**Hand-over after customer visit: floor-standing stapler-folder (booklet maker)**

Copy shops and schools collate by machine, then staple and fold by hand. They want a machine that turns a loose set of sheets into a booklet with two staples in its spine. We expect 300 a year, at a middle price: solid, but not a print-works machine.

- **Work:** A4 and A3 sheets, folded to A5 and A4. Sets of 2 to 14 sheets, 80 g/m². Staples are 26/6, which they already buy. Both must sit on the fold.
- **Pace:** 1,200 booklets an hour, fed by hand or collator. Finished booklets wait in order.
- **Setting:** change of size without tools.
- **Room:** at most 650 mm wide, 1,250 mm long with everything fitted, and 1,000 mm high when closed.
- **Moving:** at most 65 kg, so that two people can lift it over a step. It rolls, and stays put in use.
- **Knocks:** 50 N pressed down on its outermost end must neither tip nor bend it.
- **Users:** untrained, some of them pupils. Guarding to ISO 13857; nothing driven moves while a guard is open. They want to see a jam before opening anything. The main guard lifts with one hand, under 20 N, and stays open.
- **Collator:** it hooks on by two headed studs, 284 mm apart and 723 mm above the floor when seated; shank 4.5 mm, head 9 mm. Its delivery lip is 770 mm up. It may tug with 50 N. It takes its mains from our machine by a standard IEC lead, up to 2 A.
- **Place:** dry rooms with paper dust, one 230 V socket.

We have the usual sheet-metal, welding, machining, painting and assembly shops. Our suppliers cover castings, mouldings, rubber, extrusions, springs, gears, heat treatment, plating, electronics and standard drives.

The designer's answer:

**What the paper asks for**

An A3 set is 297 mm wide and 420 mm long, and an A4 set 210 by 297 mm. The spine therefore lies 210 or 148.5 mm from the leading edge. At 0.1 mm a sheet, 14 sheets are 1.4 mm thick flat and 2.8 mm folded. I size for 16 sheets, 1.6 and 3.2 mm, to have something in hand. At 1,200 an hour, each booklet gets 3.0 s.

**One slope, two lines**

Stapling and folding on one line would save a move, but the heads and the fold rollers both need the space above that line. One of them would have to swing away in every cycle. I put the fold line 120 mm beyond the staple line and let the set travel.

A flat bed needs belts to move the set, and it is long. From half an A3 sheet above the staple line to the fold stop is 210 + 120 + 210 = 540 mm. On a 50° slope that takes 347 mm of floor. The sloping machine comes out at 1,126 mm with its tray, so a flat one with the same tray would be about 1,320 mm, over the limit. At 50° paper slides by its own weight: with friction of 0.3 it covers the 120 mm in about 0.2 s.

Two separately set stops would let an operator fold beside the staples. One carriage under the bed holds both: a gate that a solenoid pulls down, and fixed fold stops 120 mm beyond it. One thumb screw under the cover clamps it anywhere from 148 to 215 mm below the staple line. The fold stops trim by 2 mm each way. Steel side guides slide on a 12 mm rod, from 210 to 306 mm apart.

**One yoke staples and folds**

Two separate drives would cost a second motor and crank, though the two actions never coincide. I join a staple beam above the bed and a knife bar below it with a plate outside each frame. A crank of 28 mm throw moves this yoke down and back to staple, then up and back to fold.

Each head is pressed through a rubber buffer of 130 N/mm, because a rigid push could not suit both 2 and 16 sheets. On 2 sheets the buffer is squeezed 2.1 mm: 130 × 2.1 = 273 N, or about 250 N after the give of the drive. I allow 400 N a head on 16 sheets.

The motor gives 5 N m at 150 rpm. Coupled directly, it would have too little in hand. On 16 sheets, 1 mm before the end of the stroke, the buffers push with 2 × 130 × 2.1 = 546 N, and 546 × 28 × 0.265 = 4.1 N m, before friction and the staples themselves. A 20:60 gear pair gives 15 N m at 50 rpm.

The beam is 15 x 30 mm flat on edge. With 400 N at each head, 174.5 mm from its ends, it sees 70 N m, about 46 MPa beside the buffer threads. The slide plates are 4 mm wear steel, with slots that run on acetal blocks. Each anvil is hardened O1 tool steel. Pilot pins in the frames place both the anvil bar and the head rail, so that the staple legs meet their grooves.

**A nip that opens**

A fixed gap cannot crease both 0.4 mm and 3.2 mm. One roller therefore hangs on two arms, and opens by up to 9 mm. Each spring gives 1.93 N/mm × 27.8 mm = 54 N. The arm doubles it, so two springs press with 215 N, and the roller's weight adds about 20 N. Idler gears, one of them on the arms' pivot, drive this roller too and stay in mesh as it swings.

The knife stands 2.5 mm below the bed at rest and rises to 3.5 mm short of the roller centres. As only one roller moves, the middle of the nip shifts by half the booklet's thickness. The blade is 0.5 mm spring steel, which gives way by 1.5 mm at about 75 N.

The rollers have 3 mm of hard EPDM on 30 mm steel cores. At 36 mm diameter and 150 rpm they run at 283 mm/s, so an A4 booklet passes in 0.74 s.

**Delivery and guarding**

Two belts step the booklets along a steel tray, overlapped, under two wheels that rest on the row. Tube stays carry the outer end of the tray. A folded aluminium guard hangs under it on six studs, and shuts in the belts from the cabinet to their idlers.

The cover is 4 mm bronze-tinted PET, bent hot, so that a jam on the bed shows through. Friction hinges hold it. Two switches on the cover and one on the exit flap carry the coil current of the control board's power relay. Booklets leave by an 11 mm slot, 125 mm from the rollers; ISO 13857 allows 12 mm at 100 mm for persons of 3 and over. A 19 mm slot would do only for those of 14 and over.

The flap has a window of the cover's PET, 50 x 320 mm. Its edge is milled to half thickness and glued on from outside, so that its middle fills the opening flush and catches no spine.

**Making 300 a year**

A welded tube frame would need machined pads for every shaft. Two flanged 2 mm steel frames carry all positions instead. They are laser-cut; then the bush seats are reamed, and the holes for pressed-in parts drilled in a jig. Panels, bed and tray are also laser-cut and bent, which needs no press tools; holes stay clear of bends. Cross bars are sawn from stock flat, then drilled and tapped in jigs. Shafts, posts and spacers are turned from stock diameters. The slide plates are cut with stock in their slots, which are then milled in one set-up. Rubber is vulcanised onto the roller cores and skimmed true. The stacker wheels, 600 a year, are moulded in ABS with an even web and draft.

I buy the staple heads, gear motors, solenoid, belts, pulleys, track rollers, castors, switches, sensors and 24 V supply. The sensor that stops the yoke is inductive, so paper dust does not blind it. The inlet feeds a 5 A fuse, and from there our switch and the collator's outlet. We draw 300 W, 1.3 A before power factor, beside its 2 A.

**Putting it together**

The far frame lies on trestles and takes the electrics. In-feed rail, fixed bars, bed and heads are stood on it and screwed down, rollers and shafts are stood in their bushes, and the near frame closes them in. Castors, tray and stays follow, then the tray's belts and their guard, gears, pulleys and timing belts, the slide plates and the nip springs. Front panels, cover, exit flap and hood come next, and the side covers last.

**Check against the brief**

- **Paper sizes:** met; guides 210 to 306 mm, gate 148 to 215 mm.
- **2 to 14 sheets:** room met, with a 4 mm throat at the heads and a 9 mm nip. Clinching is to be tested. On 2 sheets, tolerances could bring the force down to about 205 N a head, which leaves little in hand.
- **Staples on the fold:** to be tested. Play in the carriage could turn its stops by 0.3° before the screw is tightened.
- **1,200 an hour:** to be tested. Two half turns take 1.2 s, rolling 0.74 s and the two slides about 0.6 s. That leaves some 0.45 s for settling.
- **Order of booklets, tool-free setting:** met.
- **Size:** met; 572 mm wide, 900 mm high, and 1,126 mm long with the front castors swung forward.
- **Mass:** not shown yet. My estimate of 63 kg is only 2 kg under the limit, so the machine has to be weighed before release. The roller cores alone weigh 2.1 kg each, and I keep them and the solid bars for stiffness. The two side covers are aluminium instead, 3.5 kg. In steel of equal thickness they would weigh 10.2 kg and bring the machine to 70 kg, 5 kg too much; but aluminium dents sooner. The castors carry 40 kg each.
- **Rolling and staying put:** rolling is met, with four swivel castors. The rear two lock and carry some 340 N or more, but the collator's tug takes 50 × 723 / 390 = 93 N off them, so their hard wheels need a friction of 50 / 247 = 0.20. That is to be tested on a smooth floor; if they slip, they need rubber treads.
- **50 N on the end:** the tray sees about 46 MPa where its side flanges stop, or about 100 MPa with the load on a corner, where some 180 mm of its width helps. DC01 yields at 140 MPa or more, so it does not bend for good. Tipping is to be tested; I estimate that it takes about 100 N.
- **Guarding:** exit slot met for younger pupils too, with 11 mm at 125 mm, and so is the in-feed slot under the cover, with 11 mm at over 200 mm from the staple drivers. Whether thick booklets, which spring open, pass the exit slot is to be tested, and so is the stop on opening. One stuck flap switch or power relay would leave the drives live with a guard open, so a second of each has to be worked out. At the motor's rated torque the tray's belts pull with about 0.3 N m × 2 / 0.01 m = 60 N, and without a guard a hand could reach their idlers and drive roller from below. The fixed guard shuts in the places where the belts run onto both. Its largest gap, 6.5 mm above the idlers' axle, lies 42 mm from them, and the standard asks for 40 mm with children. The belts' open top, and the smooth ends of the drive roller beside the guard, are still to be assessed.
- **Seeing a jam:** met on the upper bed, through the cover. Behind the fold rollers, the flap's window shows a booklet that has come down to the chute; how far in it shows is to be tried. Missed before that: for the first 140 mm or so steel hides the booklet until the flap is lifted. Missed too on the lower bed, where chute and rollers hide the set from the fold line to its stop. Clear panes in the hood, the deflector and the chute have to be worked out.
- **Lifting the cover:** to be tested; I estimate 14 N at most. Staying open is met: at 110° its weight leans back on the stops.
- **Collator:** met. Keyholes fit its studs, the rail's top is 756 mm up, and a 50 N tug bends the rail's front with about 20 MPa, where DC01 bears 140 MPa. Its 2 A leave 3 A of the 5 A fuse for our 300 W, enough down to a power factor of 300 / (230 × 3) = 0.43; plain supplies have 0.5 or more.
- **Place:** one 230 V socket is met. Paper dust is to be tested: the two optical paper sensors look up through their windows, and will need wiping.
- **Price:** not costed.

The panes in hood, deflector and chute aren't drawn yet in the model below. They bar its release, because users want to see a jam before they open anything.

design.py (build123d, millimetres) builds the pieces and their assembly, and ends with product, the parts list, where each made piece names the folder of its shop programs. Its other words: bodies: what moves as one, the first standing still; joins: how the copies of a body hold; joints: a tree, each at 0 in the pose drawn; stops: copies that meet at the end of a range; loops: pins that close a linkage; couples: gears, screws, belts and cables; followers: pushed along until they touch; springs: their two ends; cables: drawn only; order: each copy with the way it comes from, and how far; show: about six seconds of the product at work; along: threaded on before the wire is fixed; prop: only held or worked on; bends: pressed aside as the other moves; in_place: wound, tied or threaded where it sits; carries: the load of its use; yearly: how many are made in a year; spec: the ratings, loads, sizes and flows of such a product; tolerances: datums, sizes and fits that matter, by piece. Part 1 of 4:

FILE: design.py
"""Floor-standing stapler-folder: a set of sheets slides down a bed, is stapled, knife-folded and shingled on a belt tray."""
from math import acos, asin, atan2, cos, degrees, dist, pi, radians, sin, tan

from build123d import *


# Stock and holes
PANEL, TRAY_T, SHEET, PLATE, LID_T = 1.2, 1.5, 2, 4, 4
M3, M4, M5, M6, M10, M12 = 3, 4, 5, 6, 10, 12
CLEAR = {M3: 3.4, M4: 4.5, M5: 5.5, M6: 6.4, M12: 12.3}
PILOT = 3.2  # for ST4.2 tapping screws
PRESS_HOLE = {M3: 5.4, M4: 5.4}  # for self-clinching standoffs and nuts
PIN_D, PIN_LENGTH, CLOSE_HOLE = 5, 16, 5.1  # self-clinching pilot pins, and a hole that locates on one or on an M5 screw
FLANGE, FIX = 20, 12  # height of a side flange, and of the screws in it
PLAY, GLUE_GAP, LEAD_IN, THREAD_DEPTH = 0.2, 0.1, 0.5, 12
FAR, NEAR = SIDES = (1, -1)

# Cabinet; places on the frames are (x, z)
LENGTH, INSIDE, HEIGHT, SKIRT = 450, 404, 900, 74
HALF, MIDDLE = INSIDE / 2, (HEIGHT + SKIRT) / 2
COVER_DEPTH, COVER_CHAMFER, COVER_SCREW_OUT = 82, 35, 14
COVER_SLACK, COVER_SHOULDER = 2, (7, 4)  # a cover seats on its frame's front flange, and floats on shoulder screws at the rear
COVER_SCREW_Z, COVER_HALF = (MIDDLE - 358, MIDDLE + 358), (LENGTH + COVER_SLACK) / 2
COVER_PATH = [(-COVER_HALF, 0), (-COVER_HALF, COVER_DEPTH - COVER_CHAMFER), (COVER_CHAMFER - COVER_HALF, COVER_DEPTH)]
COVER_PATH += [(-x, out) for x, out in reversed(COVER_PATH)]
FRAME_FLANGE, FRAME_INSET, FRAME_TOP = 24, PANEL + 0.1, HEIGHT - PANEL - 1.2
FRONT_X, FRONT_TOP, LEDGE_X, LEDGE_Z, FLOOR_Z = -160, 726, -209, 400, 98
POST_Z, POST_LENGTH, POST_FIX, PANEL_FIX = 393, 446, (-170, 170), (-208, -17, 17, 208)
HOOD = [(98, 886), (222, 886), (222, 596), (150, 536)]  # its rear face
PAN = [(200, 375), (200, FLOOR_Z), (FRONT_X + FLANGE + 1, FLOOR_Z)]
CASTOR_X, SILL, SILL_ENDS, SILL_FIX = (-185, 205), 20, (-200, 220), (-170, -50, 70, 190)
CASTOR_D, CASTOR_H, CASTOR_TRAIL, CASTOR_POSE = 50, SKIRT - 1, 25, 210
PEDAL_PIN, PEDAL_ANGLE = (CASTOR_TRAIL, 56), 9  # the rear castors lock
SOCKET_Z, OUTLET_Y, FUSE_Y, SIGNAL_Y, INLET_Y = 181, 143, 100, 71, 32
OUTLET_CUT, INLET_CUT, INLET_FIX, INLET_FLANGE = (32.5, 25), (27.5, 20), (-20, 20), 3  # IEC 60320: snap-in F outlet, flanged C14 inlet
ROCKER, ROCKER_CUT, LINK, LINK_CUT = (-204, 867), (22, 28), (-187, 332), (14, 29)
START_BUTTON, STAPLE_BUTTON, DOCK_HOLE = (-205, 832), (-208, 764), (-173, 124)
SUPPLY, SUPPLY_SIZE, SUPPLY_FIX = (48, 176), (215, 115, 30), [(75 * i, 25 * j) for i in SIDES for j in SIDES]
FRAME_EARTHS = [(x, z) for x in (-120, -100, -80) for z in (152, 132)]  # a stud for each earth wire; the last two face outward
COVER_EARTH, PAN_EARTH = (-130, 110), (-100, 150, FLOOR_Z + PANEL)
BOARD, BOARD_SIZE, BOARD_LIFT = (40, 291), (160, 100, 1.6), 6
BOARD_FIX = [(x, y) for x in (-75, 0, 75) for y in (-45, 45)]
TERMINALS = {"supply": (-62, -43), "yoke motor": (-19, -43), "fold motor": (19, -43), "solenoid": (47, -43), "tray motor": (62, -43),
             "interlock": (-58, 43), "start": (-42, 43), "staple": (-28, 43), "link": (-14, 43), "signal": (14, 43),
             "paper sensor": (28, 43), "home sensor": (44, 43), "stop sensor": (60, 43)}  # on the board
MAINS_HOLE, SIGNAL_HOLE, WIRE_HOLE, INTERLOCK_HOLE, FLAP_HOLE = GROMMETS = [(-110, 185), (-110, 265), (10, 365), (170, 770), (147, 489)]
GROMMET_D, PANEL_GROMMET, PANEL_EARTH_Y = 30, (130, 700), -120
TIE_MOUNTS, TIE_SLOT = [(23, 786), (47, 778)], (-46, 825)

# In-feed and lid
RAIL_X, RAIL_TOP, RAIL_BOTTOM, RAIL_RUN, RAIL_SLOPE = -231, 756, 702, 67, 15
RAIL = [(RAIL_X, RAIL_BOTTOM), (RAIL_X, RAIL_TOP), (RAIL_X + RAIL_RUN, RAIL_TOP - RAIL_RUN * tan(radians(RAIL_SLOPE)))]
KEYHOLE_Y, KEYHOLE_Z, SENSOR_AT, SENSOR_FIX, SENSOR_WINDOW = 142, 735, (48, 42), (-15, 15), (16, 8)
SCALE_SIZE, SCALE_AT, TICK = (10, 185, 0.8), (11.5, 102.5), 5
LID, LID_WIDTH, LID_RADIUS = [(-181, 754), (-210, 821), (-160, 890), (88, 890)], 386, 8
LID_PIVOT, LID_OPEN, LID_SCREW_X, LID_SCREW_Y = (69, 869), 110, (-85, 62), 181
LID_ARM_TOP, LID_ARM_LOW, LID_TAIL = LID[-1][1] - LID_T - LID_PIVOT[1], -6, (58, -11, -28)  # about the pivot
HINGE_GAP, WASHER_D, WASHER_BORE, WAVE_T, WAVE_LIFT, STOP_HEAD = 2.5, 24, 13, 0.5, 0.2, 8.5  # friction hinges
SWITCH, PLUNGER, PLUNGER_TIP, SWITCH_LIFT, INTERLOCK_TRAVEL = (28, 16, 10.3), (2.8, 6, 4.1), 9, 5, 1.8  # V3 microswitch
INTERLOCK, INTERLOCK_FIX = (LID_PIVOT[0] + 48, LID_PIVOT[1] + LID_TAIL[1] + PLUNGER_TIP), [(-11.1, -5.15), (11.1, 5.15)]
BAIL_FOOT, BAIL_LEG, BAIL_LEAN, BAIL_D, BAIL_R, HOLD_DOWN_Y = (-142, 780), 65, 17, 14, 28, 88
TUBE_WALL, FLAT, EYE = 1.5, 18, 9  # pressed tube ends: their length, and the hole from the end

# Mechanism; places are (u, w): down the bed from the staple line, and above the bed
STAPLE_LINE, SLOPE = (-32, 582), 50
BED_FROM, BED_TO, BED_FLANGES, BED_FIX = -200, 351, [(-160, -20), (20, 90), (140, 340)], (-140, 55, 160, 325)
FOLD, THROW, HEAD_Y = 120, 28, 60
BAR_T, BAR_W, BAR_FIX = 15, 30, (-8, 8)
ANVIL, ANVIL_FIX, ANVIL_SINK, ANVIL_LEAD, HEAD_FIX, THROAT = (15, 42, 7.8), (-14, 14), 9.2, 0.6, (-18, 18), 4
CLINCH_D, CLINCH_DEPTH, CLINCH_Y, CLINCH_RAMP, STAPLE_WAY = 10, 1.2, 3.5, 15, 16  # for 26/6 staples, crown 12.7
ANVIL_BAR, HEAD_RAIL, BEAM = (0, -ANVIL[2] - BAR_W / 2), (-35, 21.5), (0, 119.5)
BUFFER, SQUEEZE = 20, 2.1  # a buffer clinches with 250 N on 2 sheets, and 400 N on 16
KNIFE_T, KNIFE_WIDTH, KNIFE_REACH, KNIFE_FIX, DRIVER_STROKE = 0.5, 310, 48.5, (-140, -70, 0, 70, 140), 18
KNIFE_BAR = (FOLD - (KNIFE_T + BAR_T) / 2, -51)
GUIDE_POSTS, CRANK, HOME, BRAKING, FOLLOWER_D, FOLLOWER_B = [(0, 55), (0, -47)], (40, -110), (45, -45), 3, 16, 12
BLOCK, BLOCK_FLANGE, BLOCK_BORE = (16, 20, 7), (25, 20, 3), 10
SLIDE = [(-20, 140), (20, 140), (20, 60), (50, -8), (124, -32), (124, -70), (90, -130), (-20, -130)]
SLIDE_OUT, PIVOT_D, COLLAR_D, SHOULDER_LENGTH, CRANK_WIDTH = 32.5, 12, 18, 10, 28
END_PLAY = 0.8  # at each end of the shafts and of the yoke
PAPER_WIDTH, PAPER_WIDTHS, GATE_AT, GATE_RANGE, GATE_STROKE, GATE_PLAY = 298, (210, 306), 210, (148, 215), 9, 0.1
FENCE_T, FENCE_TABS, FENCE_TAB, FENCE_SEAT = 3, (-180, -100, -20, 60), (4, 3), 1.5  # slots let a fence down onto the bed
GUIDE_ROD, GUIDE_ROD_D, GUIDE_HUB, GUIDE_BORE, GUIDE_FIX, THUMB_LENGTH = (-72, 21), 12, (32, 36), 12.03, (-11.5, 11.5), 12
FINGER_Y, FINGER_W, HANGERS = 50, 12, [(208, 29), (250, -29)]  # staggered hangers keep the stops square
FINGER_FIX, FOLD_TRIM, STOP_SENSOR = (88, 104), 2, (255, 85)
GATE_W, SOLENOID, SOLENOID_W, SOLENOID_FIX, TAB_U = -37, (26, 30, 40), -74, (-10, 10), 14
LENGTH_KNOB, LENGTH_ARM, POINTER, LENGTH_SCALE = (-326, -172), 20, (20, 28, SHEET), (76, 10, 0.8)  # the knob's place is from the gate
POINTER_TAB = POINTER[0] / 2 + 1.5 * SHEET
SHAFT_D, JOURNAL_D, JOURNAL_FIT, BUSH_D, BUSH_FIT, BUSH_LENGTH, BUSH_FLANGE, BUSH_RIM = 20, 14, 0.06, 18, 0.06, 8, 2, 22
HUB_OUT, HUB, KEY, KEY_LENGTH, KEYSEAT, KEYWAY = 9, 18, 5, 16, 3, 9.3  # DIN 6885 key 5 x 5
HUB_RING = (20, 2)  # DIN 988: keeps a hub from sliding in along its key
CLIP_OUT, JOURNAL_END, SHOULDER = HUB_OUT + HUB + 0.1, HALF + HUB_OUT + HUB + 3.5, HALF - BUSH_FLANGE - END_PLAY
MODULE, PINION_TEETH, GEAR_TEETH, BACKLASH = 1.5, 20, 60, 0.15
MESH_ANGLE = 8.5 * 360 / (PINION_TEETH + GEAR_TEETH)  # a tooth meets a gap when both keys point down the bed
ROLLER_D, ROLLER_WIDTH, ROLLER_W, CORE_D, CORE_LENGTH = 36, 320, 29, 30, 386
FOLD_ROLLER, PRESSURE_ROLLER = (FOLD + ROLLER_D / 2, ROLLER_W), (FOLD - ROLLER_D / 2, ROLLER_W)
IDLER_TEETH, IDLER_FACE, IDLER_OUT = round(ROLLER_D / MODULE), 12, 10
ARM_SHORT, ARM_LONG, NIP_OPEN = MODULE * (PINION_TEETH + IDLER_TEETH) / 2, 66, 2 * THROAT + 1  # the nip passes all that the heads' throat does
NIP_ANGLE = round(degrees(NIP_OPEN / ARM_SHORT), 1)
FIXED_IDLER, ARM_PIVOT = GEAR_POSTS = [(u, w + ARM_SHORT) for u, w in (FOLD_ROLLER, PRESSURE_ROLLER)]
ARM_TAIL = (ARM_PIVOT[0], ARM_PIVOT[1] + ARM_LONG)
ROD_D, SLEEVE_D, SPRING_OUT, SPRING_POST, POST_D, POST_GROOVE, POST_SPAN = 10, 14, 15, 17, 12, 9, 80
SPRING_D, SPRING_WIRE, SPRING_COILS, SPRING_FREE = 16, 1.8, 19, 63  # 230 N at the shut nip, 285 N on 16 sheets
HOOK_SEAT = (POST_GROOVE + SPRING_WIRE) / 2  # a hook's wire lies so far behind its post's axis
SPRING_LENGTH, ANCHOR = POST_SPAN + 2 * HOOK_SEAT, (ARM_TAIL[0] - POST_SPAN, ARM_TAIL[1])
MOTOR_PCD, MOTOR_BOSS, MOTOR_CAN, TRAY_MOTOR_FIX, TRAY_MOTOR_BOSS, SHAFT_FLAT = 50, 24, (22, -120, 33), (-14, 14), 12, 2.5
BELT_PITCH, SMALL_PULLEY, LARGE_PULLEY, FOLD_BELT, STEP_BELT, TIMING_WIDTH, TAKE_UP = 5, 20, 40, 425, 375, 15, 6

# Tray; places are (s, h): along the tray from its drive roller, and above its face
TRAY_START, TRAY_RISE, TRAY_HALF, TRAY_FLANGE, TRAY_FIX = (185, 381), 2, 196, 22, -13
TRAY_FROM, TRAY_BOLT_S, STAY_S, IDLER_S, TRAY_TO, RAMP_S = 12, 23, 491, 539, 576, 586
RAMP_LENGTH, RAMP_ANGLE, RAMP_HALF = 130, 20, 145
GUARD_FROM, GUARD_TO, GUARD_HALF, GUARD_DEPTH, GUARD_FOOT = 17, 565, 110, 36, 14  # shuts in the belts from below
GUARD_FIX = [(s, side * 117) for s in (45, 270, 515) for side in SIDES]
SHORT_SPACER, LONG_SPACER = HALF - TRAY_HALF, 2 * (HALF - TRAY_HALF) + TRAY_T
TUBE_Y = HALF - LONG_SPACER - TUBE_WALL  # the stays, and the bail's legs
STAY_FOOT, STAY_D, STAY_TIE_D, VENT_AT, VENT_D = (213, 222), 10, 12, 35, 3  # the foot, its drain hole, the ties and the far stay
IDLER_D, CROWN, BELT_Y, BELT_WIDTH, BELT_T, BELT_TOP = 27, 0.4, 52, 25, 1.5, 2
WHEEL_S, WHEEL_D, RIM_D, WHEEL_WIDTH, WHEEL_BOSS, ROW_T = 273, 120, 108, 24, 30, 11
ARM_ROD, WHEEL_ARM_HALF = (205, 556), BELT_Y - WHEEL_BOSS / 2 - 0.5
AXLE_CLIP_Y = BELT_Y + WHEEL_BOSS / 2 + 0.3

ON_BED = Pos(STAPLE_LINE[0], 0, STAPLE_LINE[1]) * Rot(0, SLOPE, 0)
ON_TRAY = Pos(TRAY_START[0], 0, TRAY_START[1]) * Rot(0, -TRAY_RISE, 0)
ON_RAIL = Pos(RAIL_X, 0, RAIL_TOP) * Rot(0, RAIL_SLOPE, 0)
ON_BAIL = Pos(BAIL_FOOT[0], 0, BAIL_FOOT[1]) * Rot(0, BAIL_LEAN, 0)
ON_CARRIAGE = ON_BED * Pos(GATE_AT, 0, 0)
UP, DOWN = (Align.CENTER, Align.CENTER, Align.MIN), (Align.CENTER, Align.CENTER, Align.MAX)


def place(frame, a, b):
    """(x, z) of a point given in a tilted frame."""
    point = (frame * Pos(a, 0, b)).position
    return point.X, point.Z


def bed(u, w):
    return place(ON_BED, u, w)


def along(p, q, s, right=0):
    """The point s from p toward q (from q, if negative), set off to the right of that line."""
    dx, dz = (q[0] - p[0]) / dist(p, q), (q[1] - p[1]) / dist(p, q)
    s %= dist(p, q)
    return p[0] + s * dx + right * dz, p[1] + s * dz - right * dx


def heading(p, q):
    return degrees(atan2(q[1] - p[1], q[0] - p[0]))


def swung(p, pivot, angle):
    return place(Pos(xyz(pivot)) * Rot(0, angle, 0), p[0] - pivot[0], p[1] - pivot[1])


def xyz(p, y=0):
    return p[0], y, p[1]


def wall(p, side, out=SHEET):
    """A place on a frame, so far out from its inner face, with z pointing outward."""
    return Pos(xyz(p, side * (HALF + out))) * Rot(-90 * side, 0, 0)


def inward(p, side, out=0):
    return wall(p, side, out) * Rot(180, 0, 0)


def front(y, z, depth=0):
    """A place on the front panels, with z pointing at the operator."""
    return Plane((FRONT_X + depth, y, z), (0, -1, 0), (-1, 0, 0)).location


def motor_for(p, teeth, belt_length, angle):
    """Where a motor with the small pulley stands, to drive a pulley at p by a belt of that length."""
    run = (belt_length - BELT_PITCH * (SMALL_PULLEY + teeth) / 2) / 2
    step = BELT_PITCH * (teeth - SMALL_PULLEY) / (2 * pi)
    return place(Pos(xyz(p)) * Rot(0, angle, 0), run - step ** 2 / (2 * run), 0)


CRANK_AT, FOLD_AT, PRESSURE_AT = bed(*CRANK), bed(*FOLD_ROLLER), bed(*PRESSURE_ROLLER)
YOKE_MOTOR = place(ON_BED * Pos(xyz(CRANK)) * Rot(0, MESH_ANGLE, 0), MODULE * (PINION_TEETH + GEAR_TEETH) / 2, 0)
FOLD_MOTOR = motor_for(FOLD_AT, SMALL_PULLEY, FOLD_BELT, 100)
MOTORS = {FAR: YOKE_MOTOR, NEAR: FOLD_MOTOR}
MOTOR_FIX = [(MOTOR_PCD / 2 * cos(radians(a)), MOTOR_PCD / 2 * sin(radians(a))) for a in (30, 150, 270)]
TRAY_ROLLER = (0, BELT_TOP - BELT_T - SHAFT_D / 2)
TRAY_ROLLER_AT, IDLER_AT = place(ON_TRAY, *TRAY_ROLLER), place(ON_TRAY, IDLER_S, TRAY_FIX)
TRAY_MOTOR = motor_for(TRAY_ROLLER_AT, LARGE_PULLEY, STEP_BELT, 115)
TRAY_BOLT, STAY_HEAD = place(ON_TRAY, TRAY_BOLT_S, TRAY_FIX), place(ON_TRAY, STAY_S, TRAY_FIX)
WHEEL_AT = place(ON_TRAY, WHEEL_S, BELT_TOP + ROW_T + WHEEL_D / 2)
# Chute, deflector, flap and hood shut the rollers in; booklets leave by a slot of 11, 125 from them (ISO 13857, from 3 years: 12 at 100)
CHUTE, DEFLECTOR = [(99, 496), (207, 428), (207, 389)], [(76, 530), (110, 543), (150, 532), (166, 510)]
FLAP, FLAP_EAR, FLAP_OPEN = [(222, 432), (212, 438), (169, 511)], 17, 60
WINDOW, WINDOW_S, WINDOW_RIM = (50, 320), 42, 8  # the flap's; its middle is so far up from the flap's bend
ON_WINDOW = Pos(xyz(FLAP[1])) * Rot(0, -heading(*FLAP[1:]), 0) * Pos(WINDOW_S, 0)  # on the flap's inner face, with z pointing inward
FLAP_PIVOT, FLAP_FLANGE = along(FLAP[2], FLAP[1], 0, -FLAP_EAR), FLAP_EAR + WASHER_D / 2
FLAP_STOPS = [along(*FLAP[1:], -27, -PIN_D / 2), swung(along(*FLAP[1:], -20, FLAP_FLANGE + PIN_D / 2), FLAP_PIVOT, -FLAP_OPEN)]
SWITCHES = [(INTERLOCK, 0, FAR), (along(*FLAP[1:], -50, -PLUNGER_TIP), heading(*FLAP[1:]), FAR), (INTERLOCK, 0, NEAR)]  # place, angle, frame
SWITCH_SCREWS = [(place(Pos(xyz(p)) * Rot(0, -angle, 0), *fix), angle, side) for p, angle, side in SWITCHES for fix in INTERLOCK_FIX]
PINS = [bed(*ANVIL_BAR), bed(*HEAD_RAIL), *FLAP_STOPS]
LID_STOPS = [(LID_SCREW_X[0], LID_PIVOT[1] + LID_ARM_LOW - STOP_HEAD / 2),
             place(Pos(xyz(LID_PIVOT)) * Rot(0, LID_OPEN, 0), LID_TAIL[0] - 8, LID_TAIL[2] - STOP_HEAD / 2)]
SHAFTS = [CRANK_AT, FOLD_AT, TRAY_ROLLER_AT]
POST_SCREWS, BED_SCREWS = [(FRONT_X + PANEL + FIX, POST_Z + z) for z in POST_FIX], [bed(u, -FIX) for u in BED_FIX]
RAIL_SCREWS = [along(*RAIL[1:], s, FIX) for s in (26, 52)]
FRAME_SCREWS = POST_SCREWS + BED_SCREWS + RAIL_SCREWS
HOOD_SCREWS = [along(*HOOD[:2], 65, FIX), along(*HOOD[1:3], 50, FIX), along(*HOOD[1:3], -40, FIX)]
PAN_SCREWS = [along(*PAN[:2], 110, FIX), along(*PAN[1:], 60, FIX), along(*PAN[1:], -30, FIX)]
CHUTE_SCREWS = [along(*CHUTE[:2], s, FIX) for s in (25, 85)]
DEFLECTOR_SCREWS = [along(*DEFLECTOR[1:3], s, FIX) for s in (13, -13)]
TAPPING_SCREWS = PAN_SCREWS + CHUTE_SCREWS + DEFLECTOR_SCREWS
ANVIL_BAR_SCREWS, HEAD_RAIL_SCREWS = [bed(ANVIL_BAR[0], ANVIL_BAR[1] + d) for d in BAR_FIX], [bed(HEAD_RAIL[0] + d, HEAD_RAIL[1]) for d in BAR_FIX]
SILL_SCREWS = [(x, CASTOR_H + SILL / 2) for x in SILL_FIX]
BAR_SCREWS = [*ANVIL_BAR_SCREWS, *HEAD_RAIL_SCREWS, bed(*GUIDE_ROD), ARM_ROD, *SILL_SCREWS]


# Features that many pieces share

def folded(path, t, width, radius=None):
    """Sheet across y. The path (x, z) is its outer face, and bends to the right."""
    with BuildPart() as sheet:
        with BuildSketch(Plane.XZ):
            with BuildLine():
                FilletPolyline(path, radius=(radius or t) + t)
                offset(amount=t, side=Side.RIGHT)
            make_face()
        extrude(amount=width / 2, both=True)
    return sheet.part


def flange(at, length, out, up, t, height=FLANGE):
    """Adds a flange that leaves the edge at `at` along `out`, and bends toward `up` at a radius of t."""
    with BuildPart() as leg:
        with BuildSketch(Plane(at, out, Vector(out).cross(Vector(up)))):
            with BuildLine():
                RadiusArc((0, 0), (2 * t, 2 * t), -2 * t)
                Polyline((2 * t, 2 * t), (2 * t, height), (t, height), (t, 2 * t))
                RadiusArc((t, 2 * t), (0, t), t)
                Line((0, t), (0, 0))
            make_face()
        extrude(amount=length / 2, both=True)
    add(leg.part)

def side_flanges(p, q, t, half=HALF, height=FLANGE):
    """Adds a flange at each side from p to q, standing to the right of that line."""
    for side in SIDES:
        flange(xyz(along(p, q, dist(p, q) / 2), side * (half - 2 * t)), dist(p, q), (0, side, 0), (q[1] - p[1], 0, p[0] - q[0]), t, height)


def cross_holes(points, d):
    with Locations([xyz(p) for p in points]):
        Cylinder(d / 2, 2 * INSIDE, rotation=(90, 0, 0), mode=Mode.SUBTRACT)


def upright_slots(points, d, run, lean=0):
    with BuildSketch(Plane.XZ) as slots:
        with Locations(points):
            SlotCenterToCenter(run, d, rotation=90 + lean)
    extrude(slots.sketch, SHEET, both=True, mode=Mode.SUBTRACT)


def holes(places, d):
    with Locations(places):
        Hole(d / 2)


def tapped(places, d):
    """Blind threads that go in along -z, with the tap drill 3 deeper."""
    with Locations(places):
        Cylinder(d / 2, THREAD_DEPTH, align=DOWN, mode=Mode.SUBTRACT)
        Cylinder({M4: 3.3, M5: 4.2, M6: 5}[d] / 2, THREAD_DEPTH + 3, align=DOWN, mode=Mode.SUBTRACT)


def rounded(points, radius):
    Polygon(*points, align=None)
    fillet(vertices(), radius)

def turned(steps, bore=0, start=0, edge=0):
    """A stepped round along z: (diameter, length) for each step, and a chamfer at both ends."""
    with BuildPart() as round_piece:
        for d, length in steps:
            with Locations((0, 0, start)):
                Cylinder(d / 2, length, align=UP)
            start += length
        if edge:
            rims = edges().filter_by(GeomType.CIRCLE).sort_by(Axis.Z)
            chamfer([rims[0], rims[-1]], edge)
        if bore:
            holes([(0, 0, start)], bore)
    return round_piece.part


def fit_bore(d):
    Hole(d / 2)
    chamfer(edges().filter_by(GeomType.CIRCLE).filter_by(lambda rim: abs(rim.radius - d / 2) < 0.001), LEAD_IN)


def keyed_bore():
    fit_bore(JOURNAL_D)
    Box(KEYWAY, KEY, 4 * HUB, align=(Align.MIN, Align.CENTER, Align.CENTER), mode=Mode.SUBTRACT)


# Cabinet

def frame(side):
    """What both side frames have. The inner face is y = 0."""
    end, top = LENGTH / 2 - FRAME_INSET - 2 * SHEET, FRAME_TOP - 2 * SHEET
    with BuildPart() as plate:
        with BuildSketch(Plane.XZ):
            with Locations((0, SKIRT)):
                Rectangle(2 * end, top - SKIRT, align=(Align.CENTER, Align.MIN))
            with Locations(bed(*BEAM), bed(*KNIFE_BAR)):
                RectangleRounded(BAR_T + 4, BAR_W + 2 * THROW + 4, 2, rotation=-SLOPE, mode=Mode.SUBTRACT)
        extrude(amount=-side * SHEET)
        flange((0, 0, top), 2 * end - 2, (0, 0, 1), (0, side, 0), SHEET, FRAME_FLANGE)
        for way in SIDES:
            flange((way * end, 0, (top + SKIRT) / 2), top - SKIRT - 4, (way, 0, 0), (0, side, 0), SHEET, FRAME_FLANGE)
        holes([Pos(0, side * COVER_SCREW_OUT, z) * Rot(0, 90, 0) for z in COVER_SCREW_Z], PRESS_HOLE[M4])
        cross_holes(FRAME_SCREWS + HOOD_SCREWS + TAPPING_SCREWS, CLEAR[M4])
        cross_holes([*BAR_SCREWS, *LID_STOPS, LID_PIVOT, FLAP_PIVOT, BAIL_FOOT, STAY_FOOT, TRAY_BOLT, bed(*ANCHOR)], CLEAR[M5])
        cross_holes([bed(*p) for p in GUIDE_POSTS], CLEAR[M6])
        cross_holes(PINS, PIN_D)
        cross_holes([bed(*ARM_PIVOT)], CLOSE_HOLE)
        cross_holes(SHAFTS, BUSH_D)
        cross_holes([swung(PRESSURE_AT, bed(*ARM_PIVOT), degrees((NIP_OPEN - 1) / 2 / ARM_SHORT))], BUSH_RIM + NIP_OPEN + 1)
        cross_holes([swung(bed(*ARM_TAIL), bed(*ARM_PIVOT), NIP_ANGLE / 2)], ROD_D + NIP_OPEN * ARM_LONG / ARM_SHORT + 2)
        for p, angle, _ in (fix for fix in SWITCH_SCREWS if fix[2] == side):
            upright_slots([p], CLEAR[M3], 2, angle)  # to set the switching point
        cross_holes([DOCK_HOLE], 9)
    return plate.part


def make_near_frame():
    """Its two motors slide in slots, to tension their belts."""
    with BuildPart() as plate:
        add(frame(NEAR))
        upright_slots([FOLD_MOTOR], MOTOR_BOSS, TAKE_UP)
        upright_slots([(FOLD_MOTOR[0] + x, FOLD_MOTOR[1] + z) for x, z in MOTOR_FIX], CLEAR[M5], TAKE_UP)
        upright_slots([TRAY_MOTOR], TRAY_MOTOR_BOSS + 2 * PLAY, TAKE_UP)
        upright_slots([(TRAY_MOTOR[0] + x, TRAY_MOTOR[1]) for x in TRAY_MOTOR_FIX], CLEAR[M3], TAKE_UP)
    return plate.part


def make_far_frame():
    with BuildPart() as plate:
        add(frame(FAR))
        with BuildSketch(Plane.XZ):
            for at, cut in ((ROCKER, ROCKER_CUT), (LINK, LINK_CUT)):
                with Locations(at):
                    Rectangle(*cut)
            with Locations(TIE_SLOT):
                SlotOverall(16, 5, rotation=90)
        extrude(amount=-SHEET, mode=Mode.SUBTRACT)
        cross_holes([START_BUTTON, STAPLE_BUTTON, bed(*HOME)], CLEAR[M12])
        cross_holes(GROMMETS, GROMMET_D)
        cross_holes([*FRAME_EARTHS, *TIE_MOUNTS, *[(SUPPLY[0] + x, SUPPLY[1] + z) for x, z in SUPPLY_FIX]], CLEAR[M4])
        cross_holes([YOKE_MOTOR], MOTOR_BOSS)
        cross_holes([(YOKE_MOTOR[0] + x, YOKE_MOTOR[1] + z) for x, z in MOTOR_FIX], CLEAR[M5])
        cross_holes([(BOARD[0] + x, BOARD[1] + z) for x, z in BOARD_FIX], PRESS_HOLE[M3])
        cross_holes([bed(*FIXED_IDLER)], CLOSE_HOLE)
    return plate.part


def make_side_cover():
    with BuildPart() as cover:
        add(folded(COVER_PATH, PANEL, HEIGHT - SKIRT - 2 * PANEL))
        for x, d in ((-COVER_HALF, CLEAR[M4]), (COVER_HALF, COVER_SHOULDER[0] + 1)):
            with Locations([(x, z - MIDDLE, COVER_SCREW_OUT - SHEET) for z in COVER_SCREW_Z]):
                Cylinder(d / 2, 4 * PANEL, rotation=(0, 90, 0), mode=Mode.SUBTRACT)
    return cover.part


def make_cover_cap():
    with BuildPart() as cap:
        with BuildSketch():
            Polygon(*reversed(COVER_PATH), align=None)
            fillet(vertices().filter_by_position(Axis.Y, 1, COVER_DEPTH), 2 * PANEL)
        extrude(amount=PANEL)
    return cap.part


def make_front_post():
    with BuildPart() as post:
        add(folded([(0, -FLANGE), (0, 0), (FLANGE, 0)], SHEET, POST_LENGTH))
        holes([(FIX, y, 0) for y in POST_FIX], PRESS_HOLE[M4])
        holes([Pos(0, y, -FIX) * Rot(0, 90, 0) for y in PANEL_FIX], PRESS_HOLE[M4])
    return post.part


def make_upper_panel():
    with BuildPart() as panel:
        add(folded([(FRONT_X + PANEL, FRONT_TOP), (FRONT_X + PANEL, LEDGE_Z - PANEL), (LEDGE_X, LEDGE_Z - PANEL)], PANEL, INSIDE - 2))
        holes([front(side * (HALF - FIX), POST_Z + z) for side in SIDES for z in PANEL_FIX[2:]], CLEAR[M4])
        holes([front(*PANEL_GROMMET)], GROMMET_D)
    return panel.part


def make_inlet_panel():
    with BuildPart() as panel:
        add(folded([(FRONT_X + FLANGE, FLOOR_Z), (FRONT_X, FLOOR_Z), (FRONT_X, LEDGE_Z - 2)], PANEL, INSIDE - 2))
        holes([front(side * (HALF - FIX), POST_Z + z) for side in SIDES for z in PANEL_FIX[:2]] + [front(PANEL_EARTH_Y, SOCKET_Z)], CLEAR[M4])
        holes([front(FUSE_Y, SOCKET_Z), front(SIGNAL_Y, SOCKET_Z)], CLEAR[M12])
        holes([front(INLET_Y + y, SOCKET_Z) for y in INLET_FIX], CLEAR[M3])
        for y, cut in ((OUTLET_Y, OUTLET_CUT), (INLET_Y, INLET_CUT)):
            with Locations(front(y, SOCKET_Z)):
                Box(*cut, 4 * PANEL, mode=Mode.SUBTRACT)
    return panel.part


def make_hood():
    with BuildPart() as hood:
        add(folded(HOOD, PANEL, INSIDE - 4 * PANEL))
        side_flanges(along(*HOOD[:2], 42), along(*HOOD[:2], -24), PANEL)
        side_flanges(along(*HOOD[1:3], 24), along(*HOOD[1:3], -24), PANEL)
        cross_holes(HOOD_SCREWS, PILOT)
    return hood.part


def make_base_pan():
    with BuildPart() as pan:
        add(folded(PAN, PANEL, INSIDE - 4 * PANEL))
        side_flanges(along(*PAN[:2], 90), along(*PAN[:2], 130), PANEL)
        side_flanges(along(*PAN[1:], 40), along(*PAN[1:], -4), PANEL)
        cross_holes(PAN_SCREWS, PILOT)
        holes([PAN_EARTH], CLEAR[M4])
        with Locations([xyz(PAN[0], side * y) for side in SIDES for y in (BELT_Y, HALF)]):  # notches for the tray's belts and flanges
            Box(4 * PANEL, BELT_WIDTH + 8, 38, mode=Mode.SUBTRACT)
    return pan.part


def make_castor_sill():
    """Carries two castors, and spreads their knocks along the frame."""
    with BuildPart() as sill:
        with Locations((sum(SILL_ENDS) / 2, 0)):
            Box(SILL_ENDS[1] - SILL_ENDS[0], SILL, SILL)
        holes([(x, 0) for x in CASTOR_X], M10)
        cross_holes([(x, 0) for x in SILL_FIX], M5)
    return sill.part


# In-feed and lid

def make_infeed_rail():
    with BuildPart() as rail:
        add(folded(RAIL, SHEET, INSIDE - 4 * SHEET))
        side_flanges(along(*RAIL[1:], 17), along(*RAIL[1:], 61), SHEET)
        cross_holes(RAIL_SCREWS, PRESS_HOLE[M4])
        with BuildSketch(Plane.YZ.offset(RAIL_X)):  # keyholes for a collator's studs
            with Locations((-KEYHOLE_Y, KEYHOLE_Z), (KEYHOLE_Y, KEYHOLE_Z)):
                Circle(5)
                with Locations((0, -6)):
                    SlotOverall(16, 5, rotation=90)
        extrude(amount=SHEET, mode=Mode.SUBTRACT)
        with BuildSketch(Plane(ON_RAIL * Pos(SENSOR_AT))):
            SlotOverall(*SENSOR_WINDOW, rotation=90)
        extrude(amount=-SHEET, mode=Mode.SUBTRACT)
        holes([ON_RAIL * Pos(SENSOR_AT) * Pos(0, y) for y in SENSOR_FIX], M3)
    return rail.part


def make_scale():
    with BuildPart() as strip:
        Box(*SCALE_SIZE, align=UP)
        with Locations((0, 0, SCALE_SIZE[2])), GridLocations(0, TICK, 1, SCALE_SIZE[1] // TICK - 1):
            Box(5, 0.3, 0.3, align=DOWN, mode=Mode.SUBTRACT)
    return strip.part


def make_lid():
    with BuildPart() as lid:
        add(folded(LID, LID_T, LID_WIDTH, LID_RADIUS))
        holes([(x, side * LID_SCREW_Y, HEIGHT) for x in LID_SCREW_X for side in SIDES], CLEAR[M5])
    return lid.part


def make_far_lid_arm():
    """An angle under the lid's edge. A tab on its tail presses an interlock when shut; the tail meets a stop when open."""
    nose, heel, top = LID_SCREW_X[0] - LID_PIVOT[0] - 10, LID_SCREW_X[1] - LID_PIVOT[0] + 8, LID_ARM_TOP - 2 * SHEET
    tail, upper, lower = LID_TAIL[0], LID_TAIL[1] - 2 * SHEET, LID_TAIL[2]
    reach = HALF - HINGE_GAP - LID_SCREW_Y
    with BuildPart() as arm:
        with BuildSketch(Plane.XZ):
            rounded([(nose - 4, top), (nose - 4, LID_ARM_LOW), (-22, LID_ARM_LOW), (3, lower), (tail, lower), (tail, upper), (16, upper), (12, top)], 3)
        extrude(amount=SHEET)
        flange(((nose + heel) / 2, 0, top), heel - nose, (0, 0, 1), (0, -1, 0), SHEET, reach + 7)
        flange((INTERLOCK[0] - LID_PIVOT[0], 0, upper), 12, (0, 0, 1), (0, -1, 0), SHEET, 14)
        cross_holes([(0, 0)], PIVOT_D)
        holes([(x - LID_PIVOT[0], -reach, 0) for x in LID_SCREW_X], CLEAR[M4])
    return arm.part


def make_near_lid_arm():
    return mirror(make_far_lid_arm(), Plane.XZ)


def make_hinge_bush():
    """Its collar holds two nested wave washers short of flat; they press the lid's arm or the flap's ear against a friction washer."""
    shank = HINGE_GAP + SHEET + 2 * WAVE_T + WAVE_LIFT
    return turned([(PIVOT_D - 0.1, shank), (WASHER_D, SHOULDER_LENGTH - shank)], CLEAR[M5], edge=0.3)


def pressed_end(d):
    """A tube's end pressed flat across y, with its hole at the origin; the tube goes on along z."""
    with BuildPart() as end:
        with BuildSketch(Plane.XY.offset(FLAT - EYE)) as flat:
            SlotOverall(pi * (d - TUBE_WALL) / 2 + TUBE_WALL, 2 * TUBE_WALL)
        with BuildSketch(Plane.XY.offset(FLAT - EYE + 1.2 * d)):
            Circle(d / 2)
        loft()
        extrude(flat.sketch, -FLAT)
        cross_holes([(0, 0)], CLEAR[M5])
    return end.part


def make_bail():
    end, neck = pressed_end(BAIL_D), FLAT - EYE + 1.2 * BAIL_D
    with BuildPart() as bail:
        with BuildLine(Plane.YZ):
            FilletPolyline((-TUBE_Y, neck), (-TUBE_Y, BAIL_LEG), (TUBE_Y, BAIL_LEG), (TUBE_Y, neck), radius=BAIL_R)
        with BuildSketch(Plane((0, -TUBE_Y, neck))):
            Circle(BAIL_D / 2)
            Circle(BAIL_D / 2 - TUBE_WALL, mode=Mode.SUBTRACT)
        sweep()
        with Locations((0, -TUBE_Y), (0, TUBE_Y)):
            add(end)
        with Locations([Pos(0, side * HOLD_DOWN_Y, BAIL_LEG) * Rot(0, -90, 0) for side in SIDES]):
            Cylinder(PILOT / 2, BAIL_D, align=UP, mode=Mode.SUBTRACT)
    return bail.part


def make_hold_down():
    """Hangs from the bail, and turns the set down onto the bed."""
    face = -BAIL_D / 2 - PANEL
    with BuildPart() as strip:
        add(folded([bed(-58, 6), place(ON_BAIL, face, -15), place(ON_BAIL, face, BAIL_LEG + 8)], PANEL, 14))
        holes([ON_BAIL * Pos(0, 0, BAIL_LEG) * Rot(0, 90, 0)], CLEAR[M4])
    return strip.part

# Bed and paper stops

def make_bed():
    (narrow, wide), travel = PAPER_WIDTHS, GATE_RANGE[1] - GATE_RANGE[0]
    with BuildPart() as plate:
        with BuildSketch():
            with Locations((BED_FROM, 0)):
                Rectangle(BED_TO - BED_FROM, INSIDE - 4 * SHEET, align=(Align.MIN, Align.CENTER))
            with Locations((FOLD, 0)):
                SlotOverall(KNIFE_WIDTH + 14, 8, rotation=90, mode=Mode.SUBTRACT)
            for side in SIDES:
                with Locations((0, side * HEAD_Y)):
                    Rectangle(ANVIL[0] + 1, ANVIL[1] + 1, mode=Mode.SUBTRACT)
                    Rectangle(FOLD, STAPLE_WAY, align=(Align.MIN, Align.CENTER), mode=Mode.SUBTRACT)  # the clinched legs run free to the fold
                with Locations([(u, side * ((narrow + wide) / 4 + FENCE_T / 2)) for u in FENCE_TABS]):
                    Rectangle(FENCE_TAB[0] + 1.5, (wide - narrow) / 2 + FENCE_T, mode=Mode.SUBTRACT)
                with Locations((GATE_RANGE[0] - 1, side * FINGER_Y)):
                    Rectangle(travel + FOLD + SHEET + FOLD_TRIM + 2, FINGER_W + 1, align=(Align.MIN, Align.CENTER), mode=Mode.SUBTRACT)
            with Locations(((sum(GATE_RANGE) + POINTER_TAB) / 2 + LENGTH_KNOB[0], LENGTH_KNOB[1])):
                SlotCenterToCenter(travel + POINTER_TAB + 2, M5 + 1, mode=Mode.SUBTRACT)
            with Locations(STOP_SENSOR):
                SlotOverall(*SENSOR_WINDOW, rotation=90, mode=Mode.SUBTRACT)
        extrude(amount=-SHEET)
        for start, end in BED_FLANGES:
            side_flanges((start, 0), (end, 0), SHEET)
        flange((BED_TO, 0, 0), 300, (1, 0, 0), (0, 0, -1), SHEET)
        cross_holes([(u, -FIX) for u in BED_FIX], PRESS_HOLE[M4])
        holes(HANGERS, M5)
        holes([Pos(STOP_SENSOR) * Pos(0, y) for y in SENSOR_FIX], M3)
    return plate.part

def make_side_guide():
    """A flat fence that stands on the in-feed rail and the bed. Its tabs dip into the bed, so no sheet gets under it."""
    rail = ON_BED.inverse() * ON_RAIL
    ear = [(76, 12), (48, 10), (36, 15), (21, 29), (2, 29), (2, 1.5), (18, 1.5), (22, 0), (70, 0)]
    with BuildPart() as guide:
        with BuildSketch(Plane.XZ):
            rounded([(BED_FROM, 0), (70, 0), (70, 12), (-53, 12), (-55, 36), (-90, 36), (-170, 20), *[place(rail, *p) for p in ear]], 3)
            with Locations([(u, 0) for u in FENCE_TABS]):
                Rectangle(*FENCE_TAB, align=(Align.CENTER, Align.MAX))
        extrude(amount=FENCE_T / 2, both=True)
        upright_slots([GUIDE_ROD], GUIDE_ROD_D + 2 * PLAY, FENCE_SEAT)
        upright_slots([(GUIDE_ROD[0] + u, GUIDE_ROD[1]) for u in GUIDE_FIX], CLEAR[M4], FENCE_SEAT)
    return guide.part


def make_guide_rod():
    return rod(INSIDE, GUIDE_ROD_D)


def make_guide_hub():
    """Holds a fence square to the guide rod, on which its thumb screw bears."""
    with BuildPart() as slider_hub:
        add(turned([GUIDE_HUB], edge=0.5))
        fit_bore(GUIDE_BORE)
        tapped([Pos(u, 0) * Rot(180, 0, 0) for u in GUIDE_FIX], M4)
        with Locations(Pos(0, 0, GUIDE_HUB[1] / 2) * Rot(90, 0, 0)):
            Cylinder(M5 / 2, GUIDE_HUB[0], align=UP, mode=Mode.SUBTRACT)
    return slider_hub.part


def make_stop_carriage():
    """Hangs under the bed. The gate's face is x = 0, and two shoulders back the gate. The long arm reaches up to the length knob under the lid."""
    start, (knob_u, knob_y), half = TAB_U + 2 * PLATE, LENGTH_KNOB, LENGTH_ARM / 2
    with BuildPart() as carriage:
        with BuildSketch(Plane.XY.offset(-SHEET)):
            rounded([(start + 10, 0), (start + 10, knob_y + half), (knob_u - 8, knob_y + half), (knob_u - 8, knob_y - half),
                     (start + 35, knob_y - half), (start + 35, 0)], 4)
            with Locations((start, 0)):
                Rectangle(FOLD - SHEET - FOLD_TRIM - 1 - start, 2 * FINGER_Y + FINGER_W, align=(Align.MIN, Align.CENTER))
            with Locations([(start, y) for _, y in HANGERS]):
                Rectangle(41, 22, align=(Align.MAX, Align.CENTER))
            with Locations([(start, side * (FINGER_Y - FINGER_W / 2)) for side in SIDES]):
                Rectangle(start - SHEET - GATE_PLAY, 2 * FINGER_W, align=(Align.MAX, Align.CENTER))
            with Locations([(u - sum(GATE_RANGE) / 2, y) for u, y in HANGERS]):
                SlotCenterToCenter(GATE_RANGE[1] - GATE_RANGE[0], PIVOT_D + 0.15, mode=Mode.SUBTRACT)
        extrude(amount=-PLATE)
        flange((start, 0, -SHEET), SOLENOID[1], (-1, 0, 0), (0, 0, -1), PLATE, 18 - SOLENOID_W)
        holes([LENGTH_KNOB], M5)
        holes([(knob_u + POINTER_TAB, knob_y)], CLEAR[M5])
        holes([(u, side * FINGER_Y) for u in FINGER_FIX for side in SIDES], M4)
        holes([Pos(0, 0, SOLENOID_W + w) * Rot(0, 90, 0) for w in SOLENOID_FIX], CLEAR[M4])
    return carriage.part


def make_fold_finger():
    """One of the two fold stops. Each slides under its screws, to bring the fold onto the staples and square."""
    back, under = FOLD + SHEET, -2 * SHEET - PLATE
    with BuildPart() as finger:
        add(folded([(back, 13), (back, under), (FINGER_FIX[0] - 9, under)], SHEET, FINGER_W))
        with BuildSketch(Plane.XY.offset(under)), Locations([(u, 0) for u in FINGER_FIX]):
            SlotCenterToCenter(2 * FOLD_TRIM, CLEAR[M4])
        extrude(amount=SHEET, mode=Mode.SUBTRACT)
    return finger.part


def make_pointer():
    """Lies under the length knob, keyed to the carriage by a tab; its notch runs along the scale."""
    with BuildPart() as pointer:
        Box(*POINTER, align=UP)
        fillet(edges().filter_by(Axis.Z), 2)
        with Locations([(0, side * POINTER[1] / 2) for side in SIDES]):
            Box(3, 3, 4 * SHEET, rotation=(0, 0, 45), mode=Mode.SUBTRACT)
        flange((POINTER[0] / 2, 0, SHEET), M5 - PLAY, (1, 0, 0), (0, 0, -1), SHEET, 14)
        Hole(CLEAR[M5] / 2)
    return pointer.part


def make_length_scale():
    """A tick for each millimetre of the booklet's width, longer at each fifth, and longest for A4 and A3 sheets."""
    with BuildPart() as strip:
        Box(*LENGTH_SCALE, align=UP)
        with BuildSketch(Plane.XY.offset(LENGTH_SCALE[2])):
            for u in range(GATE_RANGE[0], GATE_RANGE[1] + 1):
                with Locations((u - sum(GATE_RANGE) / 2, LENGTH_SCALE[1] / 2 - 1)):
                    Rectangle(0.3, 8 if u in (GATE_RANGE[0], GATE_AT) else 3 if u % 5 else 5, align=(Align.CENTER, Align.MAX))
        extrude(amount=-0.3, mode=Mode.SUBTRACT)
    return strip.part


def make_gate():
    """Its screw hole is the origin."""
    outer, inner, tip = FINGER_Y + FINGER_W / 2, FINGER_Y - FINGER_W / 2, GATE_STROKE - 1.5 - GATE_W
    half = [(outer, -5), (outer, tip), (inner, tip), (inner, 7)]
    with BuildPart() as gate:
        with BuildSketch(Plane.YZ):
            rounded(half + [(-y, w) for y, w in reversed(half)], 1)
            Circle(CLEAR[M3] / 2, mode=Mode.SUBTRACT)
        extrude(amount=SHEET)
    return gate.part


# Stapling and folding yoke

def bar(length):
    """Flat bar on edge along y, with two threads in each end."""
    with BuildPart() as flat:
        Box(BAR_T, length, BAR_W)
        tapped([Pos(0, side * length / 2, z) * Rot(-90 * side, 0, 0) for side in SIDES for z in BAR_FIX], M5)
    return flat.part


def pinned_bar():
    """A bar between the frames, whose pilot pins set the heads over the anvils."""
    with BuildPart() as flat:
        add(bar(INSIDE))
        with Locations([wall((0, 0), side, 0) for side in SIDES]):
            Hole(CLOSE_HOLE / 2, PIN_LENGTH)
            with Locations((0, 0, -PIN_LENGTH)):
                Cone(0, CLOSE_HOLE / 2, 0.3 * CLOSE_HOLE, align=DOWN, mode=Mode.SUBTRACT)
    return flat.part


def make_anvil_bar():
    with BuildPart() as flat:
        add(pinned_bar())
        tapped([(0, side * HEAD_Y + y, BAR_W / 2) for side in SIDES for y in ANVIL_FIX], M4)
    return flat.part


def make_head_rail():
    with BuildPart() as flat:
        add(pinned_bar())
        holes([Pos(0, side * HEAD_Y + y, 0) * Rot(0, 90, 0) for side in SIDES for y in HEAD_FIX], M5)
    return flat.part


def make_staple_beam():
    with BuildPart() as flat:
        add(bar(INSIDE + 2 * SLIDE_OUT))
        tapped([Pos(0, side * HEAD_Y, -BAR_W / 2) * Rot(180, 0, 0) for side in SIDES], M6)
    return flat.part


def make_knife_bar():
    with BuildPart() as flat:
        add(bar(INSIDE + 2 * SLIDE_OUT))
        holes([Pos(0, y, 0) * Rot(0, 90, 0) for y in KNIFE_FIX], M4)
    return flat.part


def make_anvil():
    """Each leg lands on a slope of 32 degrees and is rolled inward. The cups run out along the bed, so the set slides off by its weight."""
    with BuildPart() as anvil:
        Box(*ANVIL, align=DOWN)
        chamfer(edges().filter_by(Axis.Y).group_by(Axis.Z)[-1], ANVIL_LEAD)
        with Locations([(0, y) for y in ANVIL_FIX]):
            CounterSinkHole(CLEAR[M4] / 2, ANVIL_SINK / 2, counter_sink_angle=90)
        with Locations([(0, side * CLINCH_Y, CLINCH_D / 2 - CLINCH_DEPTH) for side in SIDES]):
            for way in SIDES:
                Cylinder(CLINCH_D / 2, ANVIL[0], rotation=(0, way * (90 - CLINCH_RAMP), 0), align=UP, mode=Mode.SUBTRACT)
            Sphere(CLINCH_D / 2, rotation=(0, 90, 0), mode=Mode.SUBTRACT)
    return anvil.part


def make_folding_knife():
    """A blunt spring blade, edge along x. It bends aside with the middle of the opening nip: 1.5 mm, under 75 N, on 16 sheets."""
    with BuildPart() as knife:
        with BuildSketch(), Locations((KNIFE_REACH, 0)):
            RectangleRounded(KNIFE_REACH + 10, KNIFE_WIDTH, 3, align=(Align.MAX, Align.CENTER))
        extrude(amount=KNIFE_T)
        holes([(0, y) for y in KNIFE_FIX], CLEAR[M4])
    return knife.part


SLOT_RUN = 2 * THROW + 2
SLIDE_SLOTS = [*[(at, SLOT_RUN + BLOCK[1], BLOCK[0] + 0.15, 90) for at in GUIDE_POSTS], (CRANK, SLOT_RUN, FOLLOWER_D + 0.1, 0)]  # middle, run, width, direction


def make_slide_plate(stock=0):
    with BuildPart() as slide:
        with BuildSketch():
            rounded(SLIDE[::-1], 8)
            for at, run, width, angle in SLIDE_SLOTS:
                with Locations(at):
                    SlotCenterToCenter(run, width - 2 * stock, rotation=angle, mode=Mode.SUBTRACT)
            with Locations((HOME[0], HOME[1] + BRAKING)):  # the home sensor sees steel while stapling, and this window while folding
                RectangleRounded(20, THROW + 12, 2, align=(Align.CENTER, Align.MAX), mode=Mode.SUBTRACT)
        extrude(amount=PLATE / 2, both=True)
        holes([(u, w + d) for u, w in (BEAM, KNIFE_BAR) for d in BAR_FIX], CLEAR[M5])
    return slide.part


BLOCK_OUT = SLIDE_OUT - END_PLAY - BLOCK_FLANGE[2]


def make_guide_post():
    with BuildPart() as post:
        add(turned([(SHAFT_D, BLOCK_OUT - SHEET), (BLOCK_BORE - 0.06, BLOCK_FLANGE[2] + BLOCK[2])], edge=0.5))
        tapped([Rot(180, 0, 0)], M6)
    return post.part


def make_slide_block():
    """Sits on a guide post, and bears flat on the slot's flanks. Its flange guides the yoke sideways."""
    with BuildPart() as block:
        Box(*BLOCK_FLANGE, align=UP)
        with Locations((0, 0, BLOCK_FLANGE[2])):
            Box(*BLOCK, align=UP)
        Hole(BLOCK_BORE / 2)
    return block.part


def make_shoulder_bush():
    return turned([(PIVOT_D - 0.1, PLATE + 2 * PLAY), (COLLAR_D, SHOULDER_LENGTH - PLATE - 2 * PLAY)], CLEAR[M5], edge=0.3)


def make_bush():
    with BuildPart() as bush:
        add(turned([(BUSH_RIM, BUSH_FLANGE), (BUSH_D + BUSH_FIT, BUSH_LENGTH - BUSH_FLANGE)], start=-BUSH_FLANGE, edge=0.3))
        fit_bore(JOURNAL_D)
    return bush.part


def make_key():
    """Lies in a journal along z, on its +x side."""
    with BuildPart() as key:
        with BuildSketch(Plane.YZ.offset(JOURNAL_D / 2 - KEYSEAT)):
            SlotOverall(KEY_LENGTH, KEY, rotation=90)
        extrude(amount=KEY)
    return key.part


def journal(start):
    """Steps from `start` outward: the seat of bush and hub, a groove for a DIN 6799 10 clip, and the end."""
    d = JOURNAL_D - JOURNAL_FIT
    return [(d, HALF + CLIP_OUT - start), (10, 1.25), (d, JOURNAL_END - HALF - CLIP_OUT - 1.25)]


def keyed_shaft(shoulder, core=SHAFT_D):
    key = make_key()
    with BuildPart() as shaft:
        add(turned([*journal(shoulder)[::-1], (SHAFT_D, 2 * shoulder), *journal(shoulder)], start=-JOURNAL_END, edge=1))
        if core > SHAFT_D:
            Cylinder(core / 2, CORE_LENGTH)
        with Locations([(0, 0, side * (HALF + HUB_OUT + HUB / 2)) for side in SIDES]):
            add(key, mode=Mode.SUBTRACT)
    return shaft.part


def make_shaft():
    """The crankshaft and the tray's drive roller are one part."""
    return keyed_shaft(SHOULDER)


def make_fold_shaft():
    return keyed_shaft(SHOULDER, CORE_D)


def make_pressure_shaft():
    return keyed_shaft(SHOULDER + BUSH_FLANGE + PLAY, CORE_D)


def make_crank():
    with BuildPart() as crank:
        with Locations((THROW / 2 - 2, 0)):
            Box(THROW + 24, CRANK_WIDTH, HUB)
        keyed_bore()
        holes([(THROW, 0)], M5)
    return crank.part


def gear(teeth, face=HUB):
    """A 20 degree involute spur gear with a tooth on +x."""
    pitch = MODULE * teeth / 2
    base, root, tip = pitch * cos(radians(20)), pitch - 1.25 * MODULE, pitch + MODULE

    def flank(r):
        roll = acos(min(1, base / r))
        angle = (pi * MODULE / 2 - BACKLASH) / (2 * pitch) + tan(radians(20)) - radians(20) - tan(roll) + roll
        return r * cos(angle), -r * sin(angle)

    low = max(base, root)
    lower = [flank(r) for r in (root, low, (low + tip) / 2, tip)]
    upper = [(x, -y) for x, y in lower]
    with BuildLine() as tooth:
        for side in (lower, upper):
            ThreePointArc(side[1:])
            if low > root:
                Line(side[:2])
        RadiusArc(lower[-1], upper[-1], -tip)
        RadiusArc(upper[0], Vector(lower[0]).rotate(Axis.Z, 360 / teeth), -root)
    with BuildPart() as wheel:
        with BuildSketch():
            make_face([edge.rotate(Axis.Z, k * 360 / teeth) for k in range(teeth) for edge in tooth.edges()])
        extrude(amount=face / 2, both=True)
    return wheel.part


def make_pinion():
    with BuildPart() as wheel:
        add(gear(PINION_TEETH))
        keyed_bore()
    return wheel.part


def make_crank_gear():
    with BuildPart() as wheel:
        add(gear(GEAR_TEETH))
        keyed_bore()
        holes([(THROW, 0)], M5)
    return wheel.part


# Fold rollers and exit

def make_roller_sleeve(stock=0):
    """A hard cover, 80 Shore A, vulcanised onto its shaft and then trued on the journals."""
    return turned([(ROLLER_D + 2 * stock, ROLLER_WIDTH)], CORE_D, -ROLLER_WIDTH / 2)


def make_idler_gear():
    """Two of these drive the pressure roller. The second turns on the arm's pivot, so the teeth stay in mesh as the nip opens."""
    with BuildPart() as wheel:
        add(gear(IDLER_TEETH, IDLER_FACE))
        fit_bore(PIVOT_D)
    return wheel.part


def make_gear_post():
    arm_seat, d = PLATE + 2 * PLAY, PIVOT_D - 0.1
    return turned([(d, arm_seat), (COLLAR_D, IDLER_OUT - PLAY - SHEET - arm_seat), (d, IDLER_FACE + 2 * PLAY)], CLOSE_HOLE, edge=0.3)


def make_roller_arm():
    with BuildPart() as arm:
        with BuildSketch(Plane((0, (ARM_LONG - ARM_SHORT) / 2, 0))):
            SlotCenterToCenter(ARM_LONG + ARM_SHORT, 28, rotation=90)
        extrude(amount=PLATE / 2, both=True)
        Hole(PIVOT_D / 2)
        holes([(0, -ARM_SHORT)], BUSH_D)
        holes([(0, ARM_LONG)], CLEAR[M5])
    return arm.part


def rod(length, d=ROD_D):
    """Round bar along y, with a thread in each end."""
    with BuildPart() as tie:
        Cylinder(d / 2, length, rotation=(90, 0, 0))
        tapped([Pos(0, side * length / 2, 0) * Rot(-90 * side, 0, 0) for side in SIDES], M5)
    return tie.part


def make_arm_tie():
    return rod(INSIDE + 2 * (SHEET + PLAY))
